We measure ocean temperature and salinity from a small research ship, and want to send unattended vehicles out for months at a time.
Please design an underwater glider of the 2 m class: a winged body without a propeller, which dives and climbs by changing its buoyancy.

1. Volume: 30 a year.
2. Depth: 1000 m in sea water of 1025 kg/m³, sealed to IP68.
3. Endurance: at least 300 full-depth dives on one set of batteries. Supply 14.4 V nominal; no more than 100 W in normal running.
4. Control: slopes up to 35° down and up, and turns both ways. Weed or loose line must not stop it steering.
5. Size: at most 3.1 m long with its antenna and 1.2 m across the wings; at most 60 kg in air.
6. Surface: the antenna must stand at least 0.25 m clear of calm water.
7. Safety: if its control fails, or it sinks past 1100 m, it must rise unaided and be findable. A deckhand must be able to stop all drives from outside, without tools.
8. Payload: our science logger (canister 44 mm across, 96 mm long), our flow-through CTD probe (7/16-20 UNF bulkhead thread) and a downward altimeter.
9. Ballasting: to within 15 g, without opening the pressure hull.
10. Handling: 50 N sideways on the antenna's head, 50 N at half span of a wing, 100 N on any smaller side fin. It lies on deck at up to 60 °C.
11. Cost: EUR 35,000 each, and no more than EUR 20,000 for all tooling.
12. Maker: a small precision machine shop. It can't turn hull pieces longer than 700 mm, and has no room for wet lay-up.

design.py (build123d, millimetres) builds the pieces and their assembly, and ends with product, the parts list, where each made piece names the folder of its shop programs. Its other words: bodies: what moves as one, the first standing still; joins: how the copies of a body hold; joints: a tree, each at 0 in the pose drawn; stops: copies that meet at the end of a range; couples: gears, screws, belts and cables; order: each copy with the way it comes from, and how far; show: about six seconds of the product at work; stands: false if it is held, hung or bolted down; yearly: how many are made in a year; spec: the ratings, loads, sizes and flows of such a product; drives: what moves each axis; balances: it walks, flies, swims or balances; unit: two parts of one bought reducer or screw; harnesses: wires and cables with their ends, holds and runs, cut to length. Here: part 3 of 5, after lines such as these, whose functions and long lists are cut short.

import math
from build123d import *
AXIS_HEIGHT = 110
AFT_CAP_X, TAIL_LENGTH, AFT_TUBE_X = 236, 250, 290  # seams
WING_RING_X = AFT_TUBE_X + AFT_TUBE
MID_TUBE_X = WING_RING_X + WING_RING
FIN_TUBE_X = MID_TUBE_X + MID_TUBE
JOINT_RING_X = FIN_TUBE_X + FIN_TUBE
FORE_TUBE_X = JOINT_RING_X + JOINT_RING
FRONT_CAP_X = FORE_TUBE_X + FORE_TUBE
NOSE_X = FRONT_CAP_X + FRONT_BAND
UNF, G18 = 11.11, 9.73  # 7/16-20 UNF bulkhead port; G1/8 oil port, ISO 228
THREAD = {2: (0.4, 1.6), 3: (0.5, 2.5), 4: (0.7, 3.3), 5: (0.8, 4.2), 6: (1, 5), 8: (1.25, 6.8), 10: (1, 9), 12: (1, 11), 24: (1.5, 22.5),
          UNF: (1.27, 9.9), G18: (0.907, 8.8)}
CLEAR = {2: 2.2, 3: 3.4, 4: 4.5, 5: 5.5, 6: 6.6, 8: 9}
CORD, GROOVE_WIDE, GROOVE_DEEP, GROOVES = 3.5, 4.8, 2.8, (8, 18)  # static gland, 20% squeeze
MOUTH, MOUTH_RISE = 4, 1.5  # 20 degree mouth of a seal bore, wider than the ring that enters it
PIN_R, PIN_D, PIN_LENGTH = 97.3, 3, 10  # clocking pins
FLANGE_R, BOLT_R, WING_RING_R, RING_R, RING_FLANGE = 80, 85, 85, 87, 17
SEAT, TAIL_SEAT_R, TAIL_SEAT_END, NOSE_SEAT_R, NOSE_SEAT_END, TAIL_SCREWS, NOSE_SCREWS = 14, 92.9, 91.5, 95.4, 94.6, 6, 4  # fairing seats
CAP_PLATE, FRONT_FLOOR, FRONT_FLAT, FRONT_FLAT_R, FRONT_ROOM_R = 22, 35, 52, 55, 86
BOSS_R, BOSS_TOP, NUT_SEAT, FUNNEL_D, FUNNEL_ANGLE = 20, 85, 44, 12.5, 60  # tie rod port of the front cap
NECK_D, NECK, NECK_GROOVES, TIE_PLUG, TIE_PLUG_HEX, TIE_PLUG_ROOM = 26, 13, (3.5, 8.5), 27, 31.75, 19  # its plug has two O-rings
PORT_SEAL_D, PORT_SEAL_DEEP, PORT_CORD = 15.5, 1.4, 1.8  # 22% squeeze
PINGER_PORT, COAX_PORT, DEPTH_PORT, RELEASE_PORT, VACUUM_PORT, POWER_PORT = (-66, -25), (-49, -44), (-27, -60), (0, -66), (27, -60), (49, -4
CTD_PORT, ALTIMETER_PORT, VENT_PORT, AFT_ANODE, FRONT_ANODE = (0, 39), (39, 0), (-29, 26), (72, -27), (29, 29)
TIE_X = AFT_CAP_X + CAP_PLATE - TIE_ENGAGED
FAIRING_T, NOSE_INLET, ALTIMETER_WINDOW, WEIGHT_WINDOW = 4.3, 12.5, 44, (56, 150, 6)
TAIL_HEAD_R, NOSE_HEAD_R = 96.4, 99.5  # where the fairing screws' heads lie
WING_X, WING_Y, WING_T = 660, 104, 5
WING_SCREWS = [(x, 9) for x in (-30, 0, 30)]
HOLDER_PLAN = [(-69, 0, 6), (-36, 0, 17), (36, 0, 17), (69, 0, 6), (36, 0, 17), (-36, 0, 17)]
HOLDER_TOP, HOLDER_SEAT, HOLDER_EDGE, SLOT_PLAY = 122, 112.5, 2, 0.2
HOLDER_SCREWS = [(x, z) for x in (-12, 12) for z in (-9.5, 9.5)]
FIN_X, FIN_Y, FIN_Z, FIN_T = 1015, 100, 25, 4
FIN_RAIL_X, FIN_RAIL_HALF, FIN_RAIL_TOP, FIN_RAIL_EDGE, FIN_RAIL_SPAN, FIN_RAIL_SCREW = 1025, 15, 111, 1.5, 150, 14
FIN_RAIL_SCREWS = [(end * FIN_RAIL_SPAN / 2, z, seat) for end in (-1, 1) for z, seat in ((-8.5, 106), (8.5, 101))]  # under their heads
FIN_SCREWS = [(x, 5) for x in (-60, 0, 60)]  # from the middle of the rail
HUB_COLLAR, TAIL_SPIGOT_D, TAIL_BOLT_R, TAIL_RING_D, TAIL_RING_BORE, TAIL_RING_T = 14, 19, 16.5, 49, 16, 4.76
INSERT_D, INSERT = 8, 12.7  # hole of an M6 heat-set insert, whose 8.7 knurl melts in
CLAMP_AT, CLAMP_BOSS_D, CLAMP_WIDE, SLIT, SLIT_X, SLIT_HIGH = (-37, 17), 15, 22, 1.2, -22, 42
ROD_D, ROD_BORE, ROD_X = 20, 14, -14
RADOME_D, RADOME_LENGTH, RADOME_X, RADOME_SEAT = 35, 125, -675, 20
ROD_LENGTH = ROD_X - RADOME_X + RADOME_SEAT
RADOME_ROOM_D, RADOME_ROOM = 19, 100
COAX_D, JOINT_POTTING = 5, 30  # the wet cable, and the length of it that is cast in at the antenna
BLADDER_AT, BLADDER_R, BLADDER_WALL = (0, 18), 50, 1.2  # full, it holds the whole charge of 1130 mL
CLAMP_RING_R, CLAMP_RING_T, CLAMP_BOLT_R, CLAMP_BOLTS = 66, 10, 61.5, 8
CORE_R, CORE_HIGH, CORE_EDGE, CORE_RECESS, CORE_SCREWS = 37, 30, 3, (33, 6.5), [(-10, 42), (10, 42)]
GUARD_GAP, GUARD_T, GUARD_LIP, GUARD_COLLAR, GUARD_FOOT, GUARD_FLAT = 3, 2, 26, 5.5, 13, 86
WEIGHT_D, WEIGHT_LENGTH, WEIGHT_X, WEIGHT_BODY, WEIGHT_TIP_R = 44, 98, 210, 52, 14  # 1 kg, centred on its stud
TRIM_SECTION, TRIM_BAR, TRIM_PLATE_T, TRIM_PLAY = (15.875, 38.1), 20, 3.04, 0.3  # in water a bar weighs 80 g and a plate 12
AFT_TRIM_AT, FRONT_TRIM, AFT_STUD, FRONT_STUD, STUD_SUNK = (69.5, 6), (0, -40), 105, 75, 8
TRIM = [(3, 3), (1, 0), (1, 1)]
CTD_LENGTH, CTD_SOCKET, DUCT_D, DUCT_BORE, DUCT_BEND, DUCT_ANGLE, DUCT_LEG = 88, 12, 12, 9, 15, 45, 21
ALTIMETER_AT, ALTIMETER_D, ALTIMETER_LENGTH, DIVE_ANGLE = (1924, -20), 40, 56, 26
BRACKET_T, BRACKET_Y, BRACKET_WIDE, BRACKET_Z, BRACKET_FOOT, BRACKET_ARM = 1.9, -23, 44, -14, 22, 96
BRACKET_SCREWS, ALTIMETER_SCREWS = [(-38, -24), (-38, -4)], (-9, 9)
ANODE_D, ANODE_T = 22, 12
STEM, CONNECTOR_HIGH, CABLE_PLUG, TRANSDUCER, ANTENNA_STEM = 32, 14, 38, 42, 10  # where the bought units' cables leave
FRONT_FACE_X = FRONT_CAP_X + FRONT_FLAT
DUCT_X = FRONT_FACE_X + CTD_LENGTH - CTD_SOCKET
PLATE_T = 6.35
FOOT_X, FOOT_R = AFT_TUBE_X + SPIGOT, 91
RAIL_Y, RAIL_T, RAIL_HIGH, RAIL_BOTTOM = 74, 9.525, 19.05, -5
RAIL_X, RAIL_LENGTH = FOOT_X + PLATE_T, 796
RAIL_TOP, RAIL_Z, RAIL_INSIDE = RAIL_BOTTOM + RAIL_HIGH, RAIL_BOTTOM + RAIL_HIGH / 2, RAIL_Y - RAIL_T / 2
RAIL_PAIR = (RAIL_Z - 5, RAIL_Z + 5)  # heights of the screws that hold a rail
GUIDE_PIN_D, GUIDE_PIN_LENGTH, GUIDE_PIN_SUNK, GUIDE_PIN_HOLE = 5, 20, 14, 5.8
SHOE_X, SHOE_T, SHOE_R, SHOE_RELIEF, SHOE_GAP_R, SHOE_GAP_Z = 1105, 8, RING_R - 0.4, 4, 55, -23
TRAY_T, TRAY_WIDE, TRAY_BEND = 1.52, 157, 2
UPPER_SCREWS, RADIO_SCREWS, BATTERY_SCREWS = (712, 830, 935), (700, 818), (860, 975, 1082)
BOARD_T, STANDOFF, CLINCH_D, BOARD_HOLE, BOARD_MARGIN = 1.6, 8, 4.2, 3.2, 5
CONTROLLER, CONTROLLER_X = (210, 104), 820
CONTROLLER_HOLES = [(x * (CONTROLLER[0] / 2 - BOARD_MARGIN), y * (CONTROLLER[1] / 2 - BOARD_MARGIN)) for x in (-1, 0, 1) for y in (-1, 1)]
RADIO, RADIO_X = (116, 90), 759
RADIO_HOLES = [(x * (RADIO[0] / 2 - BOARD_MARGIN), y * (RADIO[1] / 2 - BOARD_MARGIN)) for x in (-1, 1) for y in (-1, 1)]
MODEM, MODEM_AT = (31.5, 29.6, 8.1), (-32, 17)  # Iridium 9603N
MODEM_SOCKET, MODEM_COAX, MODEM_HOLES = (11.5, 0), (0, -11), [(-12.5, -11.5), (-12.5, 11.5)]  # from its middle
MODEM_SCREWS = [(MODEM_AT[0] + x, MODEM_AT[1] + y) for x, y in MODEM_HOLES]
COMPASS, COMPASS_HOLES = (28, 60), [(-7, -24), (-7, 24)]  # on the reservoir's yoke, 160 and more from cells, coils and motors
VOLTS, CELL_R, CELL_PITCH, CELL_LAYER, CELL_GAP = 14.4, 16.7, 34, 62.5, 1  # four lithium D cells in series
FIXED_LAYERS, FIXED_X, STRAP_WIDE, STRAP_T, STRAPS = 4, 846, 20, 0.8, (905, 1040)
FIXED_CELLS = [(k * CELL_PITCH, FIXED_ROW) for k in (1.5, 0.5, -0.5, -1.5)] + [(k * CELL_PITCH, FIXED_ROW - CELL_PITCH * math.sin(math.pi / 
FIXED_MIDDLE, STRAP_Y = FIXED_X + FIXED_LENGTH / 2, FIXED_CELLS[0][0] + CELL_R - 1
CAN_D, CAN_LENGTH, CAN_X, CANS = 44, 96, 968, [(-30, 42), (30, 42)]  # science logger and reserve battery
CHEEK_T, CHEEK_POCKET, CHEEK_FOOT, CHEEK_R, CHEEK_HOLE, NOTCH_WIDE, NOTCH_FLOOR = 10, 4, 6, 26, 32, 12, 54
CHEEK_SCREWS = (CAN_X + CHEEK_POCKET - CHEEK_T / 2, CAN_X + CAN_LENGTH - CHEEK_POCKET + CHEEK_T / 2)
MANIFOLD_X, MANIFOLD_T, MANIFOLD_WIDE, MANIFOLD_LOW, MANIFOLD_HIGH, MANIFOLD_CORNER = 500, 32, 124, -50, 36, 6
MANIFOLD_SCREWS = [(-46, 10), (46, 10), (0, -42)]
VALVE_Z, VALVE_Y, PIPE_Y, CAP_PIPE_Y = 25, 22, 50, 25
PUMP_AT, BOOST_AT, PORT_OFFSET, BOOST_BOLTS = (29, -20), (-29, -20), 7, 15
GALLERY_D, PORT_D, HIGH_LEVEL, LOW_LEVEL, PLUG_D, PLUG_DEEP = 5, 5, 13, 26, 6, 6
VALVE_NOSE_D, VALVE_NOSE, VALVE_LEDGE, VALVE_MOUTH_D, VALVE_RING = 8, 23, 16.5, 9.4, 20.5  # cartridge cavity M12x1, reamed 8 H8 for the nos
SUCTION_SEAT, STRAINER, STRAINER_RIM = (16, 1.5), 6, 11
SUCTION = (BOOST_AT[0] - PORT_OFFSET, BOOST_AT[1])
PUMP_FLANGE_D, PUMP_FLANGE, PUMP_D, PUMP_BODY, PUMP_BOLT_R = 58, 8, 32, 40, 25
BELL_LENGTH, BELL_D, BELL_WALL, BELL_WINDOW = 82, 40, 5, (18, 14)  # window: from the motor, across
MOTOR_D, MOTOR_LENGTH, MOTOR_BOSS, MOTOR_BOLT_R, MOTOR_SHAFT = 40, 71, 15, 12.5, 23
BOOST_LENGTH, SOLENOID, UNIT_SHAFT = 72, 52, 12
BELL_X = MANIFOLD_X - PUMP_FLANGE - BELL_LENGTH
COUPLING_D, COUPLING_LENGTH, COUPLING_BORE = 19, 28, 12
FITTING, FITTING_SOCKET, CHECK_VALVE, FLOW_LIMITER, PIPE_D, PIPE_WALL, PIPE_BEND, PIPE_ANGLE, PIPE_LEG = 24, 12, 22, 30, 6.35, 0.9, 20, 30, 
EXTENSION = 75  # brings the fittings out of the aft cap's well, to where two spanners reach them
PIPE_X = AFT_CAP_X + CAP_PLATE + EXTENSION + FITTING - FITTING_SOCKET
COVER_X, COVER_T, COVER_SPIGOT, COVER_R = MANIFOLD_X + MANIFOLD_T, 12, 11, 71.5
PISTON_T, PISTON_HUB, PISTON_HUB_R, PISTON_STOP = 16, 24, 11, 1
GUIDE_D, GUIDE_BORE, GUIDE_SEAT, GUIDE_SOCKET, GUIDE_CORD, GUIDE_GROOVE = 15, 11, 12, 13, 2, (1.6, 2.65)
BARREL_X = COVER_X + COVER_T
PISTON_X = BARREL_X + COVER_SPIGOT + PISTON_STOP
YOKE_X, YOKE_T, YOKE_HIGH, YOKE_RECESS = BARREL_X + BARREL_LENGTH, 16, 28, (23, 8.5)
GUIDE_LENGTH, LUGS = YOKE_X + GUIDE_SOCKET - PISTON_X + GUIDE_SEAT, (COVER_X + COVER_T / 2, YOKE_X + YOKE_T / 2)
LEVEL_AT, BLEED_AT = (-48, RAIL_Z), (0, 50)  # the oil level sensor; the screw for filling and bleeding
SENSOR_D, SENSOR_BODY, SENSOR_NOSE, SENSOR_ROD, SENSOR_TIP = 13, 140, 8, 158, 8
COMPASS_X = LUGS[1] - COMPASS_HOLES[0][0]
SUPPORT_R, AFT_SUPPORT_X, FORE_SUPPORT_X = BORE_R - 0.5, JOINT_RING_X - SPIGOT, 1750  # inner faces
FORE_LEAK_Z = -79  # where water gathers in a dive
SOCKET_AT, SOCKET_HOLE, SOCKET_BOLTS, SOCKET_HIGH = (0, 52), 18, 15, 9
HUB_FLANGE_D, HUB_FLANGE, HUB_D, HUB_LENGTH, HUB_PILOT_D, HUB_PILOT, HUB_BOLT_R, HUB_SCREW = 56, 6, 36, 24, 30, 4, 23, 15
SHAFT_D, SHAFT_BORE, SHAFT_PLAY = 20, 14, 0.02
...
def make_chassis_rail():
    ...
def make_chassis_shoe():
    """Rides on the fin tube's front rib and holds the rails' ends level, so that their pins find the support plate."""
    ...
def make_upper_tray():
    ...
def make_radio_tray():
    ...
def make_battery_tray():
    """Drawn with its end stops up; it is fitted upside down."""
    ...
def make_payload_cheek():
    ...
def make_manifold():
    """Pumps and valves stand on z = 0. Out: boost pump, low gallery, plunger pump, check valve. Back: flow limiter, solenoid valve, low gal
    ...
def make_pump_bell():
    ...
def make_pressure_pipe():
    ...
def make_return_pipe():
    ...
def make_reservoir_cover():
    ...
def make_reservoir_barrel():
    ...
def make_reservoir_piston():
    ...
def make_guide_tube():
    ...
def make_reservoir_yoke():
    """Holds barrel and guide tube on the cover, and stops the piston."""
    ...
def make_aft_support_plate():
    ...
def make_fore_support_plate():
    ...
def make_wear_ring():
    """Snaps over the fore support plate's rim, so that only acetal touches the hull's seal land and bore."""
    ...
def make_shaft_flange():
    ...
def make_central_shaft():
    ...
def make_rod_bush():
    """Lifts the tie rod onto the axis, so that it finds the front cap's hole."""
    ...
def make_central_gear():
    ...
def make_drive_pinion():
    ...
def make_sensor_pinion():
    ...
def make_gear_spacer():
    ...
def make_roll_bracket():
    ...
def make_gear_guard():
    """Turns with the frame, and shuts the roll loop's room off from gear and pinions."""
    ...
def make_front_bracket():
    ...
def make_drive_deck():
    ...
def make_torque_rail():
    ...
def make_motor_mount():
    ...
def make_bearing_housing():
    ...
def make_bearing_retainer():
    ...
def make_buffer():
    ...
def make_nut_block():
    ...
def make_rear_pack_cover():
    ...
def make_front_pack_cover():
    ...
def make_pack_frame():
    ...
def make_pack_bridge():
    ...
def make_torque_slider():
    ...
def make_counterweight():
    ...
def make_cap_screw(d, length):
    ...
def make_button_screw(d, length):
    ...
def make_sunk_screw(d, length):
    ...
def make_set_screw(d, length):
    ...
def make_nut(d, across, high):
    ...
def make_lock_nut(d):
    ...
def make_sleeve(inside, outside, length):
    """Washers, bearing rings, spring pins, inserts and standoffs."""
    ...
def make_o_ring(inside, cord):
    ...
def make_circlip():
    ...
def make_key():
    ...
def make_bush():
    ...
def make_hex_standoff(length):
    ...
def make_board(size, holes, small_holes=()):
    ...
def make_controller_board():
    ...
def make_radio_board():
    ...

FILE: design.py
def make_compass_board():
    return make_board(COMPASS, COMPASS_HOLES)


def make_attitude_board():
    return make_board(ATTITUDE, ATTITUDE_HOLES)


# ---------------------------------------------------------------- bought units
def make_cell_pack(cells, layers):
    with BuildPart() as pack:
        with BuildSketch():
            Polygon(*cells, align=None)
        extrude(amount=layers * CELL_LAYER, dir=(0, 0, 1))
        for k in range(layers):
            start, end = k * CELL_LAYER + CELL_GAP * (k > 0), (k + 1) * CELL_LAYER
            with Locations([(y, z, start) for y, z in cells]):
                Cylinder(CELL_R, end - start, align=LOW)
    return pack.part


def make_strap():
    def loop(more):
        corners = [(side * STRAP_Y, RAIL_BOTTOM - 1, 1 + more) for side in (1, -1)]
        return belt(corners + [(*FIXED_CELLS[k], CELL_R + more) for k in (3, 4, 6, 0)])

    with BuildPart() as strap:
        extrude(loop(STRAP_T), STRAP_WIDE / 2, both=True)
        extrude(loop(0), STRAP_WIDE / 2, both=True, mode=Mode.SUBTRACT)
    return strap.part


def make_bulkhead(*stages, ways=0):
    """A unit that screws into a 7/16-20 port; stages: (diameter, height reached) above its hexagon; ways: of the socket in its stem."""
    with BuildPart() as unit:
        extrude(hexagon(19, 0), 6)
        disc(UNF, -13, 0)
        disc(9.5, -STEM, 0)
        for d, high in stages:
            disc(d, 6, high)
        if ways:
            with Locations((0, 0, -STEM)):
                Box(1.25 * ways + 1.6, 4.6, 3.5, align=LOW, mode=Mode.SUBTRACT)  # JST GH
    return unit.part


def make_connector(ways=0):
    return make_bulkhead((15.5, CONNECTOR_HIGH), (12.7, CONNECTOR_HIGH + 7), ways=ways)


def make_pinger():
    with BuildPart() as pinger:
        add(make_bulkhead((15, 18)))
        disc(22, 18, 78)
        fillet(pinger.edges().group_by(Axis.Z)[-1], 5)
    return pinger.part


def make_ctd():
    with BuildPart() as probe:
        add(make_bulkhead((25, CTD_LENGTH), ways=4))
        bore(DUCT_D + 0.3, CTD_LENGTH - CTD_SOCKET, CTD_LENGTH)
        bore(DUCT_BORE, 34, CTD_LENGTH)  # the flow cell, with thermistor and electrodes in its wall
        with Locations((0, 0, 40)):
            Cylinder(4, 25, rotation=(0, 90, 0), mode=Mode.SUBTRACT)  # outlets
    return probe.part


def make_modem():
    with BuildPart() as modem:
        with Locations((0, 0, 1)):
            Box(*MODEM[:2], MODEM[2] - 1, align=LOW)
        for at in MODEM_HOLES:
            disc(4.5, 0, 1, at)
        drill(under(0, MODEM_HOLES), 2, 5)
        with Locations(MODEM_SOCKET):
            Box(8, 10, 3.2, align=LOW, mode=Mode.SUBTRACT)  # its 20-way plug
    return modem.part


def make_hull_vent():
    with BuildPart() as valve:
        disc(UNF, -13, 0)
        extrude(hexagon(19, 0), 6)
        disc(18, 6, 14)
        chamfer(valve.edges().group_by(Axis.Z)[-1], 1.5)
        bore(4, -13, 0)
    return valve.part


def make_shorting_plug():
    with BuildPart() as plug:
        disc(17, 0, 30)
        fillet(plug.edges().group_by(Axis.Z)[-1], 4)
        bore(12.7, 0, 8)
    return plug.part


def make_cable_plug():
    with BuildPart() as plug:
        add(make_shorting_plug())
        disc(8, 30, CABLE_PLUG)  # the boot, moulded onto the cable
    return plug.part


def make_depth_transducer():
    with BuildPart() as unit:
        disc(UNF, -10, 0)
        extrude(hexagon(19, 0), 8)
        disc(18, 8, TRANSDUCER)
        bore(3, -10, 0)
    return unit.part


def make_altimeter():
    with BuildPart() as unit:
        Cylinder(ALTIMETER_D / 2, ALTIMETER_LENGTH)
        fillet(unit.edges().filter_by(GeomType.CIRCLE), 2)
        Box(-BRACKET_Y, 14, 32, align=(Align.MAX, Align.CENTER, Align.CENTER))
        drill(facing((-1, 0, 0), [(BRACKET_Y, 0, z) for z in ALTIMETER_SCREWS]), 4, 8)
    return unit.part


def make_antenna():
    with BuildPart() as unit:
        disc(ROD_BORE - 0.2, -ANTENNA_STEM, 0)
        disc(RADOME_ROOM_D - 1, 0, 70)
    return unit.part


def make_leak_probe():
    with BuildPart() as probe:
        Box(20, 8, 6, align=LOW)
        for side in SIDES:
            disc(1.5, 6, 14, (side * 8, -2.5))
    return probe.part

def make_trunk_socket():
    with BuildPart() as socket:
        with BuildSketch():
            SlotCenterToCenter(2 * SOCKET_BOLTS - 12, 22)
        extrude(amount=2)
        Box(13, 9, 2 * SOCKET_HIGH)
        with Locations((0, 0, SOCKET_HIGH)):
            Box(10.3, 7.3, 6.5, align=HIGH, mode=Mode.SUBTRACT)
        drill(on_top(2, circle_of(SOCKET_BOLTS, 2)), CLEAR[3], 2)
    return socket.part


def make_cable_gland():
    with BuildPart() as body:
        disc(10, -6, GLAND - 10)
        disc(12, GLAND - 10, GLAND)
        fillet(body.edges().group_by(Axis.Z)[-1], 2.5)
        extrude(hexagon(13, 0), 4)
        extrude(hexagon(13, GLAND - 14), 8)
        bore(6.2, -6, GLAND)
    return body.part


def make_tie_mount():
    with BuildPart() as mount:
        Box(12.5, 12.5, 1.4, align=LOW)
        Box(5, 7, TIE_MOUNT, align=LOW)
        with Locations((0, 0, 1.4)):
            Box(5, 3.6, 1.6, align=LOW, mode=Mode.SUBTRACT)
    return mount.part


def make_logger():
    with BuildPart() as canister:
        disc(CAN_D, 0, CAN_LENGTH)
        Box(10.2, 4.9, 5, align=LOW, mode=Mode.SUBTRACT)  # JST PH, four ways
    return canister.part


def make_fitting():
    with BuildPart() as fitting:
        disc(G18, -8, 0)
        extrude(hexagon(14, 0), 7)
        disc(11, 7, FITTING)
        extrude(hexagon(14, FITTING), -12)
        bore(PIPE_D, FITTING - FITTING_SOCKET, FITTING)
        bore(GALLERY_D, -8, FITTING)
    return fitting.part


def make_line_valve(length):
    with BuildPart() as valve:
        disc(G18, -8, 0)
        extrude(hexagon(14, 0), length)
        bore(G18, length - 10, length)
        bore(GALLERY_D, -8, length)
    return valve.part


def make_port_extension():
    with BuildPart() as extension:
        add(make_line_valve(EXTENSION))
        revolve(half_section([(5.5, 7), (9, 7), (9, EXTENSION - 14), (5.5, EXTENSION - 14)]), Axis.Z, mode=Mode.SUBTRACT)
    return extension.part


def make_strainer():
    """Its gauze lies on a pierced disc, which also bears the empty bladder; neither is drawn"""
    with BuildPart() as strainer:
        disc(G18, -STRAINER, 0)
        disc(STRAINER_RIM, 0, 1)
        extrude(hexagon(6, 1), -STRAINER - 1, mode=Mode.SUBTRACT)
    return strainer.part


def make_cartridge_valve(d, high):
    r, floor = VALVE_NOSE_D / 2 - 0.02, VALVE_NOSE_D / 2 - 1.2
    with BuildPart() as valve:
        revolve(half_section([(0, 0), (r, 0), (r, 1 - VALVE_RING), (floor, 1 - VALVE_RING), (floor, -1 - VALVE_RING), (r, -1 - VALVE_RING),
                              (r, 0.5 - VALVE_NOSE), (r - 0.5, -VALVE_NOSE), (0, -VALVE_NOSE)]), Axis.Z)
        disc(UNF, -PORT_SEAL_DEEP, 0)
        disc(12, -8.5, -PORT_SEAL_DEEP)
        extrude(hexagon(17, 0), 8)
        disc(d, 8, high)
    return valve.part


def make_boost_pump():
    with BuildPart() as pump:
        with BuildSketch():
            RectangleRounded(2 * BOOST_BOLTS + 8, 2 * BOOST_BOLTS + 8, 4)
        extrude(amount=6)
        disc(30, 6, 28)
        disc(27, 28, BOOST_LENGTH)
        drill(on_top(6, circle_of(BOOST_BOLTS * math.sqrt(2), 4, 45)), CLEAR[3], 6)
        drill(under(0, circle_of(PORT_OFFSET, 2)), PORT_D, 10)
    return pump.part


def make_plunger_pump():
    with BuildPart() as pump:
        disc(PUMP_FLANGE_D, 0, PUMP_FLANGE)
        disc(PUMP_D, PUMP_FLANGE, PUMP_FLANGE + PUMP_BODY)
        drill(on_top(PUMP_FLANGE, circle_of(PUMP_BOLT_R, 4, 45)), CLEAR[4], PUMP_FLANGE)
        drill(on_top(PUMP_FLANGE + PUMP_BODY, [(0, 0)]), 6.1, UNIT_SHAFT)
        drill(under(0, circle_of(PORT_OFFSET, 2)), PORT_D, 10)
    return pump.part


def make_pump_motor():
    with BuildPart() as motor:
        disc(MOTOR_D, -MOTOR_LENGTH, 0)
        chamfer(motor.edges().filter_by(GeomType.CIRCLE), 0.8)
        disc(MOTOR_BOSS, 0, 2)
        drill(on_top(0, circle_of(MOTOR_BOLT_R, 4, 45)), 3, 7)
        bore(8.1, -UNIT_SHAFT, 2)
    return motor.part


def make_unit_shaft(d, length, flat=0):
    """The turning part of a motor, pump or sensor; z = 0 is the unit's face."""
    with BuildPart() as shaft:
        disc(d, -UNIT_SHAFT, length)
        chamfer(shaft.edges().group_by(Axis.Z)[-1], 0.4)
        if flat:
            with Locations((d / 2 - 1, 0, length)):
                Box(d, d, flat, align=(Align.MIN, Align.CENTER, Align.MAX), mode=Mode.SUBTRACT)
    return shaft.part


def make_coupling():
    with BuildPart() as coupling:
        disc(COUPLING_D - 2, 0, COUPLING_LENGTH)
        disc(COUPLING_D, 0, COUPLING_BORE)
        disc(COUPLING_D, COUPLING_LENGTH - COUPLING_BORE, COUPLING_LENGTH)
        bore(8, 0, COUPLING_BORE)
        bore(6, COUPLING_LENGTH - COUPLING_BORE, COUPLING_LENGTH)
    return coupling.part


def make_gear_motor():
    """Gearhead, motor, brake, and the encoder with its eight-way socket."""
    with BuildPart() as motor:
        disc(GEARHEAD_D, -GEARHEAD, 0)
        disc(GEARHEAD_D - 1, 30 - GEARMOTOR, -GEARHEAD)
        disc(GEARHEAD_D - 4, -GEARMOTOR, -GEARHEAD)
        disc(GEARHEAD_D, 14 - GEARMOTOR, 28 - GEARMOTOR)
        disc(GEARHEAD_BOSS, 0, 2.5)
        drill(on_top(0, circle_of(GEARHEAD_BOLT_R, 4)), 3, 7.5)
        bore(8.1, -UNIT_SHAFT, 2.5)
        with Locations((0, 0, -GEARMOTOR)):
            Box(18.2, 4.9, 5, align=LOW, mode=Mode.SUBTRACT)
    return motor.part


def make_angle_sensor():
    with BuildPart() as sensor:
        disc(ANGLE_SENSOR_D, -ANGLE_SENSOR, 0)
        disc(10, 0, UPRIGHT_WEB)
        bore(6.1, -UNIT_SHAFT, UPRIGHT_WEB)
    return sensor.part


def make_linear_sensor(length):
    with BuildPart() as sensor:
        disc(SENSOR_D, -length, 0)
        disc(8, 0, SENSOR_NOSE)
        bore(4.1, 5 - length, SENSOR_NOSE)
    return sensor.part


def make_lead_screw():
    """z = 0 is the shoulder that bears on the bearings."""
    with BuildPart() as screw:
        disc(LEAD_D, 0, LEAD_LENGTH)
        disc(SCREW_BEARING[0], -26, 0)
        disc(6, -39, 0)
    return screw.part


def make_lead_nut():
    with BuildPart() as nut:
        disc(2 * BLOCK_R, -NUT_FLANGE, 0)
        disc(NUT_D, 0, BLOCK_T + 2)
        bore(LEAD_D + 0.2, -NUT_FLANGE, BLOCK_T + 2)
        drill(on_top(0, circle_of(NUT_BOLT_R, 4)), 3, NUT_FLANGE)
    return nut.part


def make_reed_switch():
    with BuildPart() as switch:
        Box(REED_LENGTH, 7, 3, align=LOW)
        with Locations((0, MAGNET_Y - REED_Y)):
            Box(REED_LENGTH, 7, 6, align=LOW)
        drill(on_top(3, circle_of(REED_SCREW, 2)), CLEAR[3], 3)
    return switch.part


# ---------------------------------------------------------------- assembly; heights count from the hull's axis
FORE, AFT, PORT, STARBOARD, UP, DOWN = (1, 0, 0), (-1, 0, 0), (0, 1, 0), (0, -1, 0), (0, 0, 1), (0, 0, -1)


def point(x, y=0, z=0):
    return [x, y, z + AXIS_HEIGHT]


def level(x, y=0, z=0):
    return Pos(*point(x, y, z))


def fore(x, y=0, z=0, turn=0):
    """A piece's z toward the nose."""
    return Plane(origin=tuple(point(x, y, z)), x_dir=PORT, z_dir=FORE).location * Rot(0, 0, turn)


def aft(x, y=0, z=0, turn=0):
    """A piece's z toward the tail."""
    return Plane(origin=tuple(point(x, y, z)), x_dir=STARBOARD, z_dir=AFT).location * Rot(0, 0, turn)


def outboard(x, side, z=0):
    return Plane(origin=tuple(point(x, 0, z)), x_dir=(-side, 0, 0), z_dir=(0, side, 0)).location


def each(shape, places):
    return [place * shape for place in places]


def toward(way, points):
    return [level(0) * place for place in facing(way, points)]


def at_station(frame, x, spots):
    return [frame(x, *spot) for spot in spots]


def at_height(way, z, spots):
    return toward(way, [(x, y, z) for x, y in spots])


def on_rails(stations):
    return [(x, side * RAIL_Y) for x in stations for side in SIDES]


SHOULDERS = [(AFT_TUBE_X, 1), (WING_RING_X, -1), (MID_TUBE_X, 1), (JOINT_RING_X, -1), (FORE_TUBE_X, 1), (FRONT_CAP_X, -1), (FIN_TUBE_X, -1)]
CAP_INSIDE_X, PORT_RING = AFT_CAP_X + CAP_PLATE, PORT_SEAL_DEEP / 2
ROLL_FACE_X, LEAD_X, PUMP_FACE_X = UPRIGHT_X + UPRIGHT_WEB, HOUSING_X + 2 * SCREW_BEARING[3], MANIFOLD_X - PUMP_FLANGE - PUMP_BODY
PACK_END, ROD_END, GEAR_GUARD_X = PACK_X + PACK_LENGTH, ROD_X - ROD_LENGTH, UPRIGHT_X - GEAR_GUARD_POST - GEAR_GUARD_T
CONTROLLER_Z, RADIO_Z, ATTITUDE_Z = RAIL_TOP + STANDOFF, RAIL_BOTTOM - STANDOFF, DECK_TOP + BOARD_STANDOFF
CONTROLLER_POSTS, RADIO_POSTS = [(CONTROLLER_X + x, y) for x, y in CONTROLLER_HOLES], [(RADIO_X + x, y) for x, y in RADIO_HOLES]
COMPASS_Z, COMPASS_POSTS = RAIL_TOP + BOARD_STANDOFF, [(COMPASS_X + x, y) for x, y in COMPASS_HOLES]

if __name__ == "__main__":
    radio = level(RADIO_X, 0, RADIO_Z) * Rot(180, 0, 0)
    stacks = list(zip(at_station(aft, AFT_CAP_X - GUARD_FOOT, AFT_TRIM) + [fore(FRONT_FACE_X, *FRONT_TRIM, 90)], TRIM))
    roll_bearings = [fore(UPRIGHT_X), aft(FRONT_UPRIGHT_X + UPRIGHT_T)]
    screw_bearings = [fore(HOUSING_X + k * SCREW_BEARING[3], *SCREW_AT) for k in (1, 0)]
    pinions = [fore(PINION_X, *ROLL_MOTOR_AT, MOTOR_ANGLE), fore(PINION_X, *ANGLE_SENSOR_AT, SENSOR_ANGLE)]
    flanges = [fore(AFT_SUPPORT_X), aft(FORE_SUPPORT_X, turn=180)]
    assembly = Compound(children=[
        fore(AFT_CAP_X) * make_aft_cap(),  # Aft cap-1
        fore(AFT_TUBE_X) * make_aft_tube(),  # Aft tube-1
        fore(WING_RING_X) * make_wing_ring(),  # Wing ring-1
        fore(MID_TUBE_X) * make_middle_tube(),  # Middle tube-1
        fore(FIN_TUBE_X) * make_fin_tube(),  # Fin tube-1
        fore(JOINT_RING_X) * make_joint_ring(),  # Joint ring-1
        fore(FORE_TUBE_X) * make_fore_tube(),  # Fore tube-1
        fore(FRONT_CAP_X) * make_front_cap(),  # Front cap-1
        *each(make_o_ring(181, CORD), [fore(x + way * (g + GROOVE_WIDE / 2)) for x, way in SHOULDERS for g in GROOVES]),  # Hull O-ring
        *each(make_sleeve(1.8, PIN_D, PIN_LENGTH), [fore(x - PIN_LENGTH / 2, 0, PIN_R) for x, _ in SHOULDERS]),  # Clocking pin
        fore(TIE_X) * make_tie_rod(),  # Tie rod-1
        fore(CAP_INSIDE_X) * make_nut(8, 13, 4),  # Tie lock nut-1
        fore(FRONT_CAP_X + NUT_SEAT) * make_sleeve(8.4, 16, 1.6),  # Tie washer-1
        fore(FRONT_CAP_X + NUT_SEAT + 1.6) * make_lock_nut(8),  # Tie nut-1
        fore(FRONT_CAP_X + BOSS_TOP) * make_tie_port_plug(),  # Tie port plug-1
        *each(make_o_ring(22, GUIDE_CORD), [fore(FRONT_CAP_X + BOSS_TOP - z - GUIDE_GROOVE[1] / 2) for z in NECK_GROOVES]),  # Plug O-ring
        fore(0) * make_tail_fairing(),  # Tail fairing-1
        fore(NOSE_X) * make_nose_fairing(),  # Nose fairing-1
        *each(make_sunk_screw(4, 12), [fore(0) * p for p in around(TAIL_HEAD_R, TAIL_LENGTH - SEAT / 2, TAIL_ANGLES) + around(NOSE_HEAD_R, NOSE_X + SEAT / 2, NOSE_ANGLES)]),  # Fairing screw
        *each(make_wing_holder(), [outboard(WING_X, side) for side in SIDES]),  # Wing holder
        *each(make_cap_screw(5, 20), [outboard(WING_X, side) * p for side in SIDES for p in on_top(HOLDER_SEAT, HOLDER_SCREWS)]),  # Holder screw
        *each(make_wing(), [level(WING_X, side * WING_Y) * Rot(90 - 90 * side, 0, 0) for side in SIDES]),  # Wing
        *each(make_sunk_screw(5, 30), at_height(UP, HOLDER_PLAN[1][2], [(WING_X + x, side * (WING_Y + y)) for side in SIDES for x, y in WING_SCREWS])),  # Blade screw
        *each(make_fin_rail(), [outboard(FIN_RAIL_X, side, FIN_Z) for side in SIDES]),  # Fin rail
        *each(make_cap_screw(4, FIN_RAIL_SCREW), [outboard(FIN_RAIL_X, side, FIN_Z) * Pos(seat) for side in SIDES for seat in FIN_RAIL_SCREWS]),  # Fin rail screw
        *each(make_delta_fin(), [level(FIN_X, side * FIN_Y, FIN_Z) * Rot(90 - 90 * side, 0, 0) for side in SIDES]),  # Delta fin
        *each(make_sunk_screw(3, 30), at_height(UP, FIN_Z + FIN_RAIL_HALF, [(FIN_RAIL_X + x, side * (FIN_Y + y)) for side in SIDES for x, y in FIN_SCREWS])),  # Fin screw
        level(0) * make_tail_fin(),  # Tail fin-1
        *each(make_sleeve(6, INSERT_D, -INSERT), at_station(fore, 0, TAIL_BOLTS)),  # Tail insert
        fore(FAIRING_T) * make_tail_ring(),  # Tail ring-1
        *each(make_cap_screw(6, 20), at_station(fore, FAIRING_T + TAIL_RING_T, TAIL_BOLTS)),  # Tail screw
        *each(make_button_screw(6, 30), toward(STARBOARD, [(CLAMP_AT[0], -CLAMP_WIDE / 2, CLAMP_AT[1])])),  # Rod clamp screw
        *each(make_lock_nut(6), toward(PORT, [(CLAMP_AT[0], CLAMP_WIDE / 2, CLAMP_AT[1])])),  # Rod clamp nut
        aft(ROD_X) * make_antenna_rod(),  # Antenna rod-1
        aft(ROD_END) * make_antenna(),  # Antenna-1
        aft(RADOME_X) * make_radome(),  # Radome-1
        aft(ROD_END) * make_radome_potting(),  # Radome potting-1
        fore(ROD_END + ANTENNA_STEM) * make_sleeve(COAX_D, ROD_BORE, JOINT_POTTING),  # Cable potting-1
        aft(AFT_CAP_X, *BLADDER_AT) * make_bladder_core(),  # Bladder core-1
        *each(make_sunk_screw(4, 40), at_station(aft, AFT_CAP_X - CORE_HIGH, CORE_SCREWS)),  # Core screw
        aft(AFT_CAP_X, *BLADDER_AT) * make_bladder(),  # Bladder-1
        aft(AFT_CAP_X, *BLADDER_AT) * make_clamp_ring(),  # Clamp ring-1
        *each(make_cap_screw(4, 20), at_station(aft, AFT_CAP_X - CLAMP_RING_T, BLADDER_BOLTS)),  # Bladder screw
        aft(AFT_CAP_X, *BLADDER_AT) * make_bladder_guard(),  # Bladder guard-1
        *each(make_o_ring(11.2, PORT_CORD), at_station(fore, AFT_CAP_X + PORT_RING, AFT_PORTS) + [fore(CAP_INSIDE_X - PORT_RING, *DEPTH_PORT)] + at_station(fore, FRONT_FACE_X - PORT_RING, FRONT_PORTS) + at_station(fore, MANIFOLD_X + PORT_RING, VALVES)),  # Port O-ring
        aft(AFT_CAP_X, *POWER_PORT) * make_connector(),  # Power connector-1
        aft(AFT_CAP_X - CONNECTOR_HIGH, *POWER_PORT) * make_shorting_plug(),  # Shorting plug-1
        aft(AFT_CAP_X, *COAX_PORT) * make_connector(),  # Coax connector-1
        aft(AFT_CAP_X - CONNECTOR_HIGH, *COAX_PORT) * make_cable_plug(),  # Coax plug-1
        aft(AFT_CAP_X, *PINGER_PORT) * make_pinger(),  # Pinger-1
        aft(AFT_CAP_X, *RELEASE_PORT) * make_bulkhead((15, AFT_CAP_X - WEIGHT_X), (8, AFT_CAP_X - WEIGHT_X + 10)),  # Weight release-1
        aft(WEIGHT_X, *RELEASE_PORT) * make_drop_weight(),  # Drop weight-1
        aft(AFT_CAP_X, *VACUUM_PORT) * make_vacuum_plug(),  # Vacuum plug-1
        fore(CAP_INSIDE_X, *DEPTH_PORT) * make_depth_transducer(),  # Depth transducer-1
        *each(make_sleeve(CLEAR[5], ANODE_D, ANODE_T), [aft(AFT_CAP_X, *AFT_ANODE), fore(FRONT_FACE_X, *FRONT_ANODE)]),  # Anode
        *each(make_cap_screw(5, 20), [aft(AFT_CAP_X - ANODE_T, *AFT_ANODE), fore(FRONT_FACE_X + ANODE_T, *FRONT_ANODE)]),  # Anode screw
        fore(FRONT_FACE_X, *CTD_PORT) * make_ctd(),  # CTD probe-1
        fore(DUCT_X, *CTD_PORT) * make_intake_duct(),  # Intake duct-1
        *each(make_sleeve(0, 5, -AFT_STUD), at_station(fore, AFT_CAP_X + STUD_SUNK, AFT_TRIM)),  # Aft trim stud
        aft(FRONT_FACE_X - STUD_SUNK, *FRONT_TRIM) * make_sleeve(0, 5, -FRONT_STUD),  # Front trim stud-1
        *each(make_trim_bar(), [seat * Pos(0, 0, k * TRIM_BAR) for seat, (bars, _) in stacks for k in range(bars)]),  # Trim bar
        *each(make_trim_plate(), [seat * Pos(0, 0, bars * TRIM_BAR + k * TRIM_PLATE_T) for seat, (bars, plates) in stacks for k in range(plates)]),  # Trim plate
        *each(make_lock_nut(5), [seat * Pos(0, 0, bars * TRIM_BAR + plates * TRIM_PLATE_T) for seat, (bars, plates) in stacks]),  # Trim nut
        fore(FRONT_FACE_X, *VENT_PORT) * make_hull_vent(),  # Hull vent-1
        fore(FRONT_FACE_X, *ALTIMETER_PORT) * make_connector(ways=5),  # Altimeter connector-1
        fore(FRONT_FACE_X + CONNECTOR_HIGH, *ALTIMETER_PORT) * make_cable_plug(),  # Altimeter plug-1
        fore(FRONT_FACE_X, BRACKET_Y, BRACKET_Z) * make_altimeter_bracket(),  # Altimeter bracket-1
        *each(make_cap_screw(4, 10), at_station(fore, FRONT_FACE_X + BRACKET_T, BRACKET_SCREWS)),  # Bracket screw
        fore(ALTIMETER_AT[0], 0, ALTIMETER_AT[1]) * Rot(90 - DIVE_ANGLE, 0, 0) * make_altimeter(),  # Altimeter-1
        *each(make_cap_screw(4, 8), toward(STARBOARD, [(x, BRACKET_Y - BRACKET_T, z) for x, z in ALTIMETER_HOLES])),  # Altimeter screw
        fore(FOOT_X) * make_chassis_foot(),  # Chassis foot-1
        *each(make_cap_screw(5, 16), at_station(fore, RAIL_X, HULL_BOLTS)),  # Foot screw
        fore(RAIL_X, 0, -BOLT_R) * make_leak_probe(),  # Leak probe-1
        fore(FORE_SUPPORT_X + PLATE_T, 0, FORE_LEAK_Z) * make_leak_probe(),  # Leak probe-2
        *each(make_chassis_rail(), at_station(fore, RAIL_X, GUIDE_PINS)),  # Chassis rail
        *each(make_sunk_screw(4, 16), at_station(aft, FOOT_X, RAIL_ENDS)),  # Rail end screw
        *each(make_button_screw(4, 20), [p for side in SIDES for p in toward((0, side, 0), [(x, side * (RAIL_INSIDE + RAIL_T), z) for x in LUGS for z in RAIL_PAIR])]),  # Lug screw
        fore(SHOE_X - SHOE_T / 2) * make_chassis_shoe(),  # Chassis shoe-1
        *each(make_button_screw(4, 20), [p for side in SIDES for p in toward((0, side, 0), [(SHOE_X, side * (RAIL_INSIDE + RAIL_T), z) for z in RAIL_PAIR])]),  # Shoe screw
        *each(make_sleeve(3, GUIDE_PIN_D, GUIDE_PIN_LENGTH), at_station(fore, RAIL_X + RAIL_LENGTH - GUIDE_PIN_SUNK, GUIDE_PINS)),  # Guide pin
        level(CONTROLLER_X, 0, RAIL_TOP) * make_upper_tray(),  # Upper tray-1
        level(RADIO_X, 0, RAIL_BOTTOM - TRAY_T) * make_radio_tray(),  # Radio tray-1
        level(FIXED_MIDDLE, 0, RAIL_BOTTOM) * Rot(180, 0, 0) * make_battery_tray(),  # Battery tray-1
        *each(make_button_screw(3, 8), at_height(UP, RAIL_TOP + TRAY_T, on_rails(UPPER_SCREWS)) + at_height(DOWN, RAIL_BOTTOM - TRAY_T, on_rails(RADIO_SCREWS + BATTERY_SCREWS))),  # Tray screw
        *each(make_sleeve(3, CLINCH_D, STANDOFF), at_height(UP, RAIL_TOP, CONTROLLER_POSTS) + at_height(DOWN, RAIL_BOTTOM, RADIO_POSTS)),  # Tray standoff
        level(CONTROLLER_X, 0, CONTROLLER_Z) * make_controller_board(),  # Controller board-1
        radio * make_radio_board(),  # Radio board-1
        radio * Pos(*MODEM_AT, BOARD_T) * make_modem(),  # Satellite modem-1
        *each(make_cap_screw(2, 5), [radio * p for p in under(0, MODEM_SCREWS)]),  # Modem screw
        level(COMPASS_X, 0, COMPASS_Z) * make_compass_board(),  # Compass board-1
        level(*ATTITUDE_AT, ATTITUDE_Z) * make_attitude_board(),  # Attitude board-1
        *each(make_hex_standoff(BOARD_STANDOFF), at_height(UP, DECK_TOP, ATTITUDE_POSTS) + at_height(UP, RAIL_TOP, COMPASS_POSTS)),  # Deck standoff
        *each(make_button_screw(3, 6), at_height(UP, CONTROLLER_Z + BOARD_T, CONTROLLER_POSTS) + at_height(DOWN, RADIO_Z - BOARD_T, RADIO_POSTS) + at_height(UP, ATTITUDE_Z + BOARD_T, ATTITUDE_POSTS) + at_height(UP, COMPASS_Z + BOARD_T, COMPASS_POSTS)),  # Board screw
        fore(FIXED_X) * make_cell_pack(FIXED_CELLS, FIXED_LAYERS),  # Fixed battery-1
        *each(make_strap(), [fore(x) for x in STRAPS]),  # Battery strap
        *each(make_payload_cheek(), [fore(CHEEK_SCREWS[0] - CHEEK_T / 2), aft(CHEEK_SCREWS[1] + CHEEK_T / 2)]),  # Payload cheek
        *each(make_button_screw(3, 12), at_height(UP, RAIL_TOP + CHEEK_FOOT, on_rails(CHEEK_SCREWS))),  # Cheek screw
        fore(CAN_X, *CANS[0]) * make_logger(),  # Science logger-1
        fore(CAN_X, *CANS[1]) * make_sleeve(0, CAN_D, CAN_LENGTH),  # Reserve battery-1
        fore(COVER_X) * make_reservoir_cover(),  # Reservoir cover-1
        fore(BARREL_X) * make_reservoir_barrel(),  # Reservoir barrel-1
        fore(PISTON_X) * make_reservoir_piston(),  # Reservoir piston-1
        fore(PISTON_X + PISTON_T, *BLEED_AT) * make_sleeve(6.7, 11, 1),  # Bleed seal-1
        fore(PISTON_X + PISTON_T + 1, *BLEED_AT) * make_cap_screw(6, 16),  # Bleed screw-1
        fore(PISTON_X - GUIDE_SEAT) * make_guide_tube(),  # Guide tube-1

        fore(YOKE_X) * make_reservoir_yoke(),  # Reservoir yoke-1
        *each(make_o_ring(119, CORD), [fore(BARREL_X + MOUTH + GROOVE_WIDE / 2), fore(PISTON_X + PISTON_T / 2)]),  # Barrel O-ring
        *each(make_o_ring(GUIDE_D, GUIDE_CORD), [fore(PISTON_X + z - GUIDE_GROOVE[1] / 2) for z in (-3, 7)]),  # Guide O-ring
        fore(COVER_X + SUCTION_SEAT[1] / 2, *SUCTION) * make_o_ring(12, 2),  # Suction O-ring-1
        *each(make_strainer(), at_station(aft, AFT_CAP_X - CORE_HIGH, OIL_PORTS) + [aft(COVER_X + SUCTION_SEAT[1], *SUCTION)]),  # Oil strainer
        aft(YOKE_X + YOKE_T, *LEVEL_AT) * make_linear_sensor(SENSOR_BODY),  # Oil sensor-1
        fore(PISTON_X + PISTON_T - SENSOR_TIP, *LEVEL_AT) * make_sleeve(0, 4, SENSOR_ROD),  # Oil sensor rod-1
        fore(MANIFOLD_X) * make_manifold(),  # Manifold-1
        *each(make_cap_screw(5, 40), at_station(aft, MANIFOLD_X, MANIFOLD_SCREWS)),  # Manifold screw
        *each(make_sleeve(0, PLUG_D, -PLUG_DEEP), [fore(MANIFOLD_X) * facing(way, [mouth])[0] for mouth, way, _ in GALLERIES]),  # Gallery plug
        aft(MANIFOLD_X, *BOOST_AT) * make_boost_pump(),  # Boost pump-1
        *each(make_cap_screw(3, 12), at_station(aft, MANIFOLD_X - 6, BOOST_SCREWS)),  # Boost screw
        aft(MANIFOLD_X, *PUMP_AT) * make_plunger_pump(),  # Plunger pump-1
        aft(PUMP_FACE_X, *PUMP_AT) * make_unit_shaft(6, 15),  # Plunger pump shaft-1
        fore(BELL_X, *PUMP_AT) * make_pump_bell(),  # Pump bell-1
        *each(make_cap_screw(4, 20), at_station(aft, MANIFOLD_X - PUMP_FLANGE - BELL_WALL, PUMP_BOLTS)),  # Bell screw
        fore(BELL_X, *PUMP_AT) * make_pump_motor(),  # Pump motor-1
        fore(BELL_X, *PUMP_AT) * make_unit_shaft(MOTOR_SHAFT_D, MOTOR_SHAFT),  # Pump motor shaft-1
        *each(make_cap_screw(3, 10), at_station(fore, BELL_X + BELL_WALL, circle_of(MOTOR_BOLT_R, 4, 45, PUMP_AT))),  # Pump motor screw
        *each(make_coupling(), [fore(BELL_X + MOTOR_SHAFT - COUPLING_BORE, *PUMP_AT), fore(MOUNT_X + GEARHEAD_SHAFT - COUPLING_BORE, *SCREW_AT)]),  # Coupling
        aft(MANIFOLD_X, *VALVES[0]) * make_cartridge_valve(26, SOLENOID),  # Solenoid valve-1
        aft(MANIFOLD_X, *VALVES[1]) * make_cartridge_valve(14, 32),  # Relief valve-1
        *each(make_o_ring(5.5, 1.5), at_station(fore, MANIFOLD_X + VALVE_RING, VALVES)),  # Valve O-ring
        aft(MANIFOLD_X, PIPE_Y, VALVE_Z) * make_line_valve(CHECK_VALVE),  # Check valve-1
        aft(MANIFOLD_X, -PIPE_Y, VALVE_Z) * make_line_valve(FLOW_LIMITER),  # Flow limiter-1
        *each(make_port_extension(), at_station(fore, CAP_INSIDE_X, OIL_PORTS)),  # Port extension
        *each(make_fitting(), at_station(fore, CAP_INSIDE_X + EXTENSION, OIL_PORTS) + [aft(MANIFOLD_X - FLOW_LIMITER, -PIPE_Y, VALVE_Z), aft(MANIFOLD_X - CHECK_VALVE, PIPE_Y, VALVE_Z)]),  # Pipe fitting
        fore(PIPE_X, *OIL_PORTS[0], 180) * make_return_pipe(),  # Return pipe-1
        fore(PIPE_X, *OIL_PORTS[1]) * make_pressure_pipe(),  # Pressure pipe-1
        fore(AFT_SUPPORT_X - PLATE_T) * make_aft_support_plate(),  # Aft support plate-1
        *each(make_cap_screw(5, 16), at_station(aft, AFT_SUPPORT_X - PLATE_T, HULL_BOLTS)),  # Plate screw
        aft(AFT_SUPPORT_X - PLATE_T, *SOCKET_AT) * make_trunk_socket(),  # Trunk socket-1
        *each(make_cap_screw(3, 8), at_station(aft, AFT_SUPPORT_X - PLATE_T - 2, SOCKET_SCREWS)),  # Socket screw
        fore(FORE_SUPPORT_X) * make_fore_support_plate(),  # Fore support plate-1
        fore(FORE_SUPPORT_X) * make_wear_ring(),  # Wear ring-1
        *each(make_shaft_flange(), flanges),  # Shaft flange
        *each(make_cap_screw(4, 12), [flange * p for flange in flanges for p in on_top(HUB_FLANGE, HUB_BOLTS)]),  # Flange screw
        *each(make_set_screw(5, 6), [flange * around(KEY_TOP + 6, HUB_SCREW, [0])[0] for flange in flanges]),  # Flange set screw
        fore(SHAFT_X) * make_central_shaft(),  # Central shaft-1
        fore(SHAFT_END) * make_rod_bush(),  # Rod bush-1
        *each(make_key(), [fore(x, SHAFT_D / 2 - KEY_SUNK) for x in KEYS]),  # Key
        *each(make_circlip(), [fore(min(x, x + side * CIRCLIP_T)) for x, side in CIRCLIPS]),  # Circlip
        fore(GEAR_X) * make_central_gear(),  # Central gear-1
        fore(UPRIGHT_X - SPACER - SHIM) * make_sleeve(SHAFT_D + 0.1, 28, SHIM),  # Gear shim-1
        fore(UPRIGHT_X - SPACER) * make_gear_spacer(),  # Gear spacer-1
        *each(make_sleeve(*ROLL_BEARING[:2], ROLL_BEARING[3]), roll_bearings),  # Roll bearing inner
        *each(make_sleeve(ROLL_BEARING[1] + 0.1, *ROLL_BEARING[2:]), roll_bearings),  # Roll bearing outer
        fore(UPRIGHT_X) * make_roll_bracket(),  # Roll bracket-1
        fore(FRONT_UPRIGHT_X) * make_front_bracket(),  # Front bracket-1
        level(DECK_X, 0, DECK_TOP - PACK_T) * make_drive_deck(),  # Drive deck-1
        fore(DECK_X, *TORQUE_RAIL_AT) * make_torque_rail(),  # Torque rail-1
        *each(make_cap_screw(4, 25), at_station(aft, UPRIGHT_X, AFT_FRAME_SCREWS) + at_station(fore, FRONT_UPRIGHT_X + UPRIGHT_T, FORE_FRAME_SCREWS)),  # Frame screw
        *each(make_buffer(), [fore(DECK_X), aft(FRONT_UPRIGHT_X)]),  # Buffer
        aft(DECK_X - 2, 0, STOP_R) * make_sleeve(3.6, STOP_D, STOP_LENGTH),  # Roll stop pin-1
        aft(UPRIGHT_X, *GLAND_AT) * make_cable_gland(),  # Cable gland-1
        *each(make_hex_standoff(GEAR_GUARD_POST), at_station(aft, UPRIGHT_X, GEAR_GUARD_POSTS)),  # Guard standoff
        fore(GEAR_GUARD_X) * make_gear_guard(),  # Gear guard-1
        *each(make_button_screw(3, 6), at_station(aft, GEAR_GUARD_X, GEAR_GUARD_POSTS)),  # Guard screw
        *each(make_tie_mount(), [fore(FRONT_UPRIGHT_X + UPRIGHT_T, *polar(*TIE_MOUNTS[0]), TIE_MOUNTS[0][1]), aft(FORE_SUPPORT_X, *polar(*TIE_MOUNTS[1]), -TIE_MOUNTS[1][1])]),  # Tie mount
        aft(ROLL_FACE_X, *ROLL_MOTOR_AT) * make_gear_motor(),  # Roll motor-1
        aft(ROLL_FACE_X, *ROLL_MOTOR_AT, 180 - MOTOR_ANGLE) * make_unit_shaft(MOTOR_SHAFT_D, GEARHEAD_SHAFT, 21),  # Roll motor shaft-1
        *each(make_cap_screw(3, 12), at_station(aft, UPRIGHT_X, circle_of(GEARHEAD_BOLT_R, 4, 0, ROLL_MOTOR_AT)) + at_station(fore, MOUNT_X + MOUNT_T, circle_of(GEARHEAD_BOLT_R, 4, 0, SCREW_AT))),  # Gearhead screw
        pinions[0] * make_drive_pinion(),  # Drive pinion-1
        aft(ROLL_FACE_X, *ANGLE_SENSOR_AT) * make_angle_sensor(),  # Angle sensor-1
        aft(ROLL_FACE_X, *ANGLE_SENSOR_AT, 180 - SENSOR_ANGLE) * make_unit_shaft(SENSOR_SHAFT_D, GEARHEAD_SHAFT, 21),  # Angle sensor shaft-1
        pinions[1] * make_sensor_pinion(),  # Sensor pinion-1
        *each(make_set_screw(4, 6), [place * around(flat + 6, PINION_WIDE + PINION_HUB / 2, [0])[0] for place, flat in zip(pinions, (3, 2))]),  # Pinion set screw
        fore(MOUNT_X, *SCREW_AT) * make_motor_mount(),  # Motor mount-1
        fore(MOUNT_X, *SCREW_AT) * make_gear_motor(),  # Pitch motor-1
        fore(MOUNT_X, *SCREW_AT) * make_unit_shaft(MOTOR_SHAFT_D, GEARHEAD_SHAFT),  # Pitch motor shaft-1
        fore(HOUSING_X, *SCREW_AT) * make_bearing_housing(),  # Bearing housing-1
        *each(make_sunk_screw(4, 16), at_height(DOWN, DECK_TOP - PACK_T, POST_SCREWS)),  # Deck screw
        *each(make_sleeve(*SCREW_BEARING[:2], SCREW_BEARING[3]), screw_bearings),  # Screw bearing inner
        *each(make_sleeve(SCREW_BEARING[1] + 0.1, *SCREW_BEARING[2:]), screw_bearings),  # Screw bearing outer
        aft(HOUSING_X, *SCREW_AT) * make_bearing_retainer(),  # Bearing retainer-1
        *each(make_cap_screw(3, 8), at_station(aft, HOUSING_X - RETAINER_T, circle_of(RETAINER_BOLT_R, 4, 0, SCREW_AT))),  # Retainer screw
        aft(HOUSING_X, *SCREW_AT) * make_sleeve(8.1, 12, SCREW_SPACER),  # Screw spacer-1
        aft(HOUSING_X - SCREW_SPACER, *SCREW_AT) * make_lock_nut(8),  # Screw lock nut-1
        fore(LEAD_X, *SCREW_AT) * make_lead_screw(),  # Lead screw-1
        fore(BLOCK_X, *SCREW_AT) * make_lead_nut(),  # Lead nut-1
        fore(BLOCK_X, *SCREW_AT) * make_nut_block(),  # Nut block-1
        *each(make_cap_screw(3, 20), at_station(fore, BLOCK_X + BLOCK_T, circle_of(NUT_BOLT_R, 4, 0, SCREW_AT))),  # Block screw
        fore(HOUSING_X, *POSITION_AT) * make_linear_sensor(PITCH_SENSOR),  # Pitch sensor-1
        aft(BLOCK_X + BLOCK_T + PITCH_ROD_TIP, *POSITION_AT) * make_sleeve(0, 4, PITCH_ROD),  # Pitch sensor rod-1
        *each(make_lock_nut(4), [aft(BLOCK_X, *POSITION_AT), fore(BLOCK_X + BLOCK_T + PITCH_ROD_PLAY, *POSITION_AT), fore(PISTON_X + PISTON_T, *LEVEL_AT)]),  # Sensor rod nut
        *each(make_reed_switch(), [level(x, REED_Y, DECK_TOP) for x in REEDS]),  # Limit switch
        *each(make_button_screw(3, 8), at_height(UP, DECK_TOP + 3, REED_SCREWS)),  # Switch screw
        fore(PACK_X + PACK_T) * make_cell_pack(PACK_CELLS, PACK_LAYERS),  # Pitch battery-1
        fore(PACK_X) * make_rear_pack_cover(),  # Rear pack cover-1
        fore(PACK_END - PACK_T) * make_front_pack_cover(),  # Front pack cover-1
        *each(make_pack_frame(), [fore(PACK_X + x - FRAME_T / 2) for x in PACK_FRAMES]),  # Pack frame
        *each(make_bush(), [aft(PACK_X), fore(PACK_END)]),  # Guide bush
        *each(make_counterweight(), [aft(PACK_X), fore(PACK_END)]),  # Counterweight
        *each(make_sleeve(0, 5, -UPPER_ROD), at_station(fore, PACK_MIDDLE + UPPER_ROD / 2, UPPER_RODS)),  # Upper pack rod
        *each(make_sleeve(0, 5, -LOWER_ROD), at_station(fore, PACK_MIDDLE + LOWER_ROD / 2, LOWER_RODS)),  # Lower pack rod
        *each(make_lock_nut(5), at_station(aft, PACK_X, UPPER_RODS) + at_station(aft, PACK_X - WEIGHT_T, LOWER_RODS) + at_station(fore, PACK_END, UPPER_RODS) + at_station(fore, PACK_END + WEIGHT_T, LOWER_RODS)),  # Pack nut
        level(PACK_MIDDLE, SCREW_AT[0], PACK_TOP) * make_pack_bridge(),  # Pack bridge-1
        *each(make_sunk_screw(4, 12), at_height(DOWN, PACK_TOP, BLOCK_SCREWS) + at_height(UP, BRIDGE_TOP, BRIDGE_SCREWS)),  # Bridge screw
        *each(make_sunk_screw(4, 14), at_height(UP, BRIDGE_TOP, PACK_FRAME_SCREWS)),  # Pack frame screw
        fore(PACK_X - SLIDER_T) * make_torque_slider(),  # Torque slider-1
        *each(make_button_screw(4, 12), at_station(aft, PACK_X - SLIDER_T, SLIDER_SCREWS)),  # Slider screw
        level(MAGNET_X, MAGNET_Y, PACK_TOP - MAGNET_SUNK) * make_sleeve(0, MAGNET_D, MAGNET_T),  # Magnet-1
    ])


# ---------------------------------------------------------------- the product
ALU, SHEET, INOX, POM, BRASS = "aluminium 6061-T6", "aluminium 5052-H32", "stainless steel 316", "acetal (POM)", "brass C360"
LAMINATE = "phenolic laminate"
ORANGE, YELLOW, BLACK_ALU, STEEL = "#ff8038 paint", "#ffd21e paint", "black anodised aluminium", "stainless steel"


def made(material, finish, *names):
    return {name: {"folder": name.lower().replace(" ", "_"), "material": material, "finish": finish} for name in names}


def standard(size, *names):
    """A4 fasteners; screws into metal go in with threadlocker."""
    return {name: {"bought": size, "material": INOX, "finish": STEEL} for name in names}


def seal(size):
    return {"bought": f"ORING {size}", "material": "rubber NBR", "finish": "black rubber"}


def unit(name, material, finish, grams, *threads):
    return {"bought": name, "material": material, "finish": finish, "grams": grams, **({"threads": list(threads)} if threads else {})}


def thread(male, d, z0, z1, at=(0, 0), pitch=None):
    return {"male": male, "d": d, "pitch": pitch or THREAD[d][0], "from": [*at, z0], "to": [*at, z1]}


def copies(name, last, first=1):
    return [f"{name}-{k}" for k in range(first, last + 1)]


def put(names, way=None, travel=60):
    names = [names] if isinstance(names, str) else names
    return {"put": names, **({"from": list(way), "travel": travel} if way else {})}


def laid(names, how):
    return {"put": names, "in_place": how}


def group(name, *steps):
    return {"group": name, "steps": list(steps)}


def trim_steps(station, way):
    """A stud's bars, its plates and its nut."""
    steps = []
    for kind, name in enumerate(("Trim bar", "Trim plate")):
        before = sum(stack[kind] for stack in TRIM[:station])
        steps += [put(copy, way, 200) for copy in copies(name, before + TRIM[station][kind], before + 1)]
    return steps + [put(f"Trim nut-{station + 1}", way, 200)]


def hinge(name, on, moves, x, at=(0, 0), **more):
    return {"name": name, "type": "hinge", "on": on, "moves": moves, "at": point(x, *at), "axis": FORE, **more}


ROLL_MOTOR = "planetary gear motor 36 mm, 12 V, 200:1, 28 rpm, 3 N m, with encoder and brake"
PITCH_MOTOR = "planetary gear motor 36 mm, 12 V, 51:1, 110 rpm, 1.5 N m, with encoder and brake"
PUMP_MOTOR = "DC motor 40 mm, 15 V, 206 rpm/V, 0.2 N m, 65 W"
PLUNGER_PUMP = "micro axial plunger pump 0.1 mL/rev, 300 bar, face ports with seals"
LEAD_SET = "lead screw Tr12x3 x 204 with machined end and bronze flange nut"
ANGLE_POT = "three-turn precision potentiometer 22 mm, 10k"
OIL_POT, PITCH_POT = "linear potentiometer 13 mm, 100 mm stroke, 10k", "linear potentiometer 13 mm, 130 mm stroke, 10k"
PORT_STUD, OIL_STUD, VALVE_STUD = thread(True, UNF, -PORT_SEAL_DEEP, -13), thread(True, G18, 0, -8), thread(True, 12, -PORT_SEAL_DEEP, -8.5)
SLEEVE_STUD, SLEEVE = thread(True, 12.7, CONNECTOR_HIGH, CONNECTOR_HIGH + 7, pitch=1.27), thread(False, 12.7, 0, 8, pitch=1.27)  # 1/2-20 UNF
GEARHEAD_HOLES = [thread(False, 3, 0, -7.5, at) for at in circle_of(GEARHEAD_BOLT_R, 4)]

PIECES = {
    **made(ALU, ORANGE, "Aft cap", "Aft tube", "Wing ring", "Middle tube", "Fin tube", "Joint ring", "Fore tube", "Front cap"),
    **made("ASA", ORANGE, "Tail fairing", "Nose fairing"),
    **made(LAMINATE, YELLOW, "Delta fin", "Fin rail"),
    **made(LAMINATE, "#f8e060 paint", "Wing"),
    **made("PA12", YELLOW, "Tail fin"),
    **made("PA12", "black plastic", "Intake duct", "Bladder guard"),
    **made(LAMINATE, "black paint", "Antenna rod"),
    **made("ASA", "white plastic", "Radome"),
    **made(POM, "white plastic", "Wing holder", "Reservoir piston", "Torque slider", "Rod bush", "Wear ring", "Bladder core"),
    **made(POM, "black plastic", "Payload cheek", "Pack frame", "Chassis shoe", "Gear guard"),
    **made("rubber NBR", "black rubber", "Bladder", "Buffer"),
    **made(INOX, STEEL, "Drop weight", "Vacuum plug", "Altimeter bracket", "Return pipe", "Pressure pipe", "Guide tube", "Central shaft",
           "Trim bar", "Trim plate", "Tail ring"),
    **made(SHEET, "aluminium", "Upper tray", "Radio tray", "Battery tray"),
    **made(ALU, BLACK_ALU, "Clamp ring", "Aft support plate", "Fore support plate", "Roll bracket", "Front bracket", "Pump bell", "Tie port plug"),
    **made(ALU, "aluminium", "Chassis foot", "Chassis rail", "Reservoir cover", "Reservoir barrel", "Reservoir yoke", "Manifold", "Shaft flange",
           "Gear spacer", "Drive deck", "Motor mount", "Bearing housing", "Bearing retainer", "Nut block", "Rear pack cover", "Front pack cover", "Pack bridge"),
    **made("aluminium 7075-T6", "grey anodised aluminium", "Central gear", "Torque rail", "Tie rod"),
    **made(BRASS, "brass", "Drive pinion", "Sensor pinion", "Counterweight"),
    **made("FR4", "green", "Controller board", "Radio board", "Attitude board", "Compass board"),
    **standard("ISO4762 M2x5", "Modem screw"),
    **standard("ISO4762 M3x8", "Socket screw", "Retainer screw"),
    **standard("ISO4762 M3x10", "Pump motor screw"),
    **standard("ISO4762 M3x12", "Boost screw", "Gearhead screw"),
    **standard("ISO4762 M3x20", "Block screw"),
    **standard("ISO4762 M4x8", "Altimeter screw"),
    **standard("ISO4762 M4x10", "Bracket screw"),
    **standard("ISO4762 M4x12", "Flange screw"),
    **standard("ISO4762 M4x14", "Fin rail screw"),
    **standard("ISO4762 M4x20", "Bladder screw", "Bell screw"),
    **standard("ISO4762 M4x25", "Frame screw"),
    **standard("ISO4762 M5x16", "Foot screw", "Plate screw"),
    **standard("ISO4762 M5x20", "Holder screw", "Anode screw"),
    **standard("ISO4762 M5x40", "Manifold screw"),
    **standard("ISO4762 M6x16", "Bleed screw"),
    **standard("ISO4762 M6x20", "Tail screw"),
    **standard("ISO7380 M3x6", "Board screw", "Guard screw"),
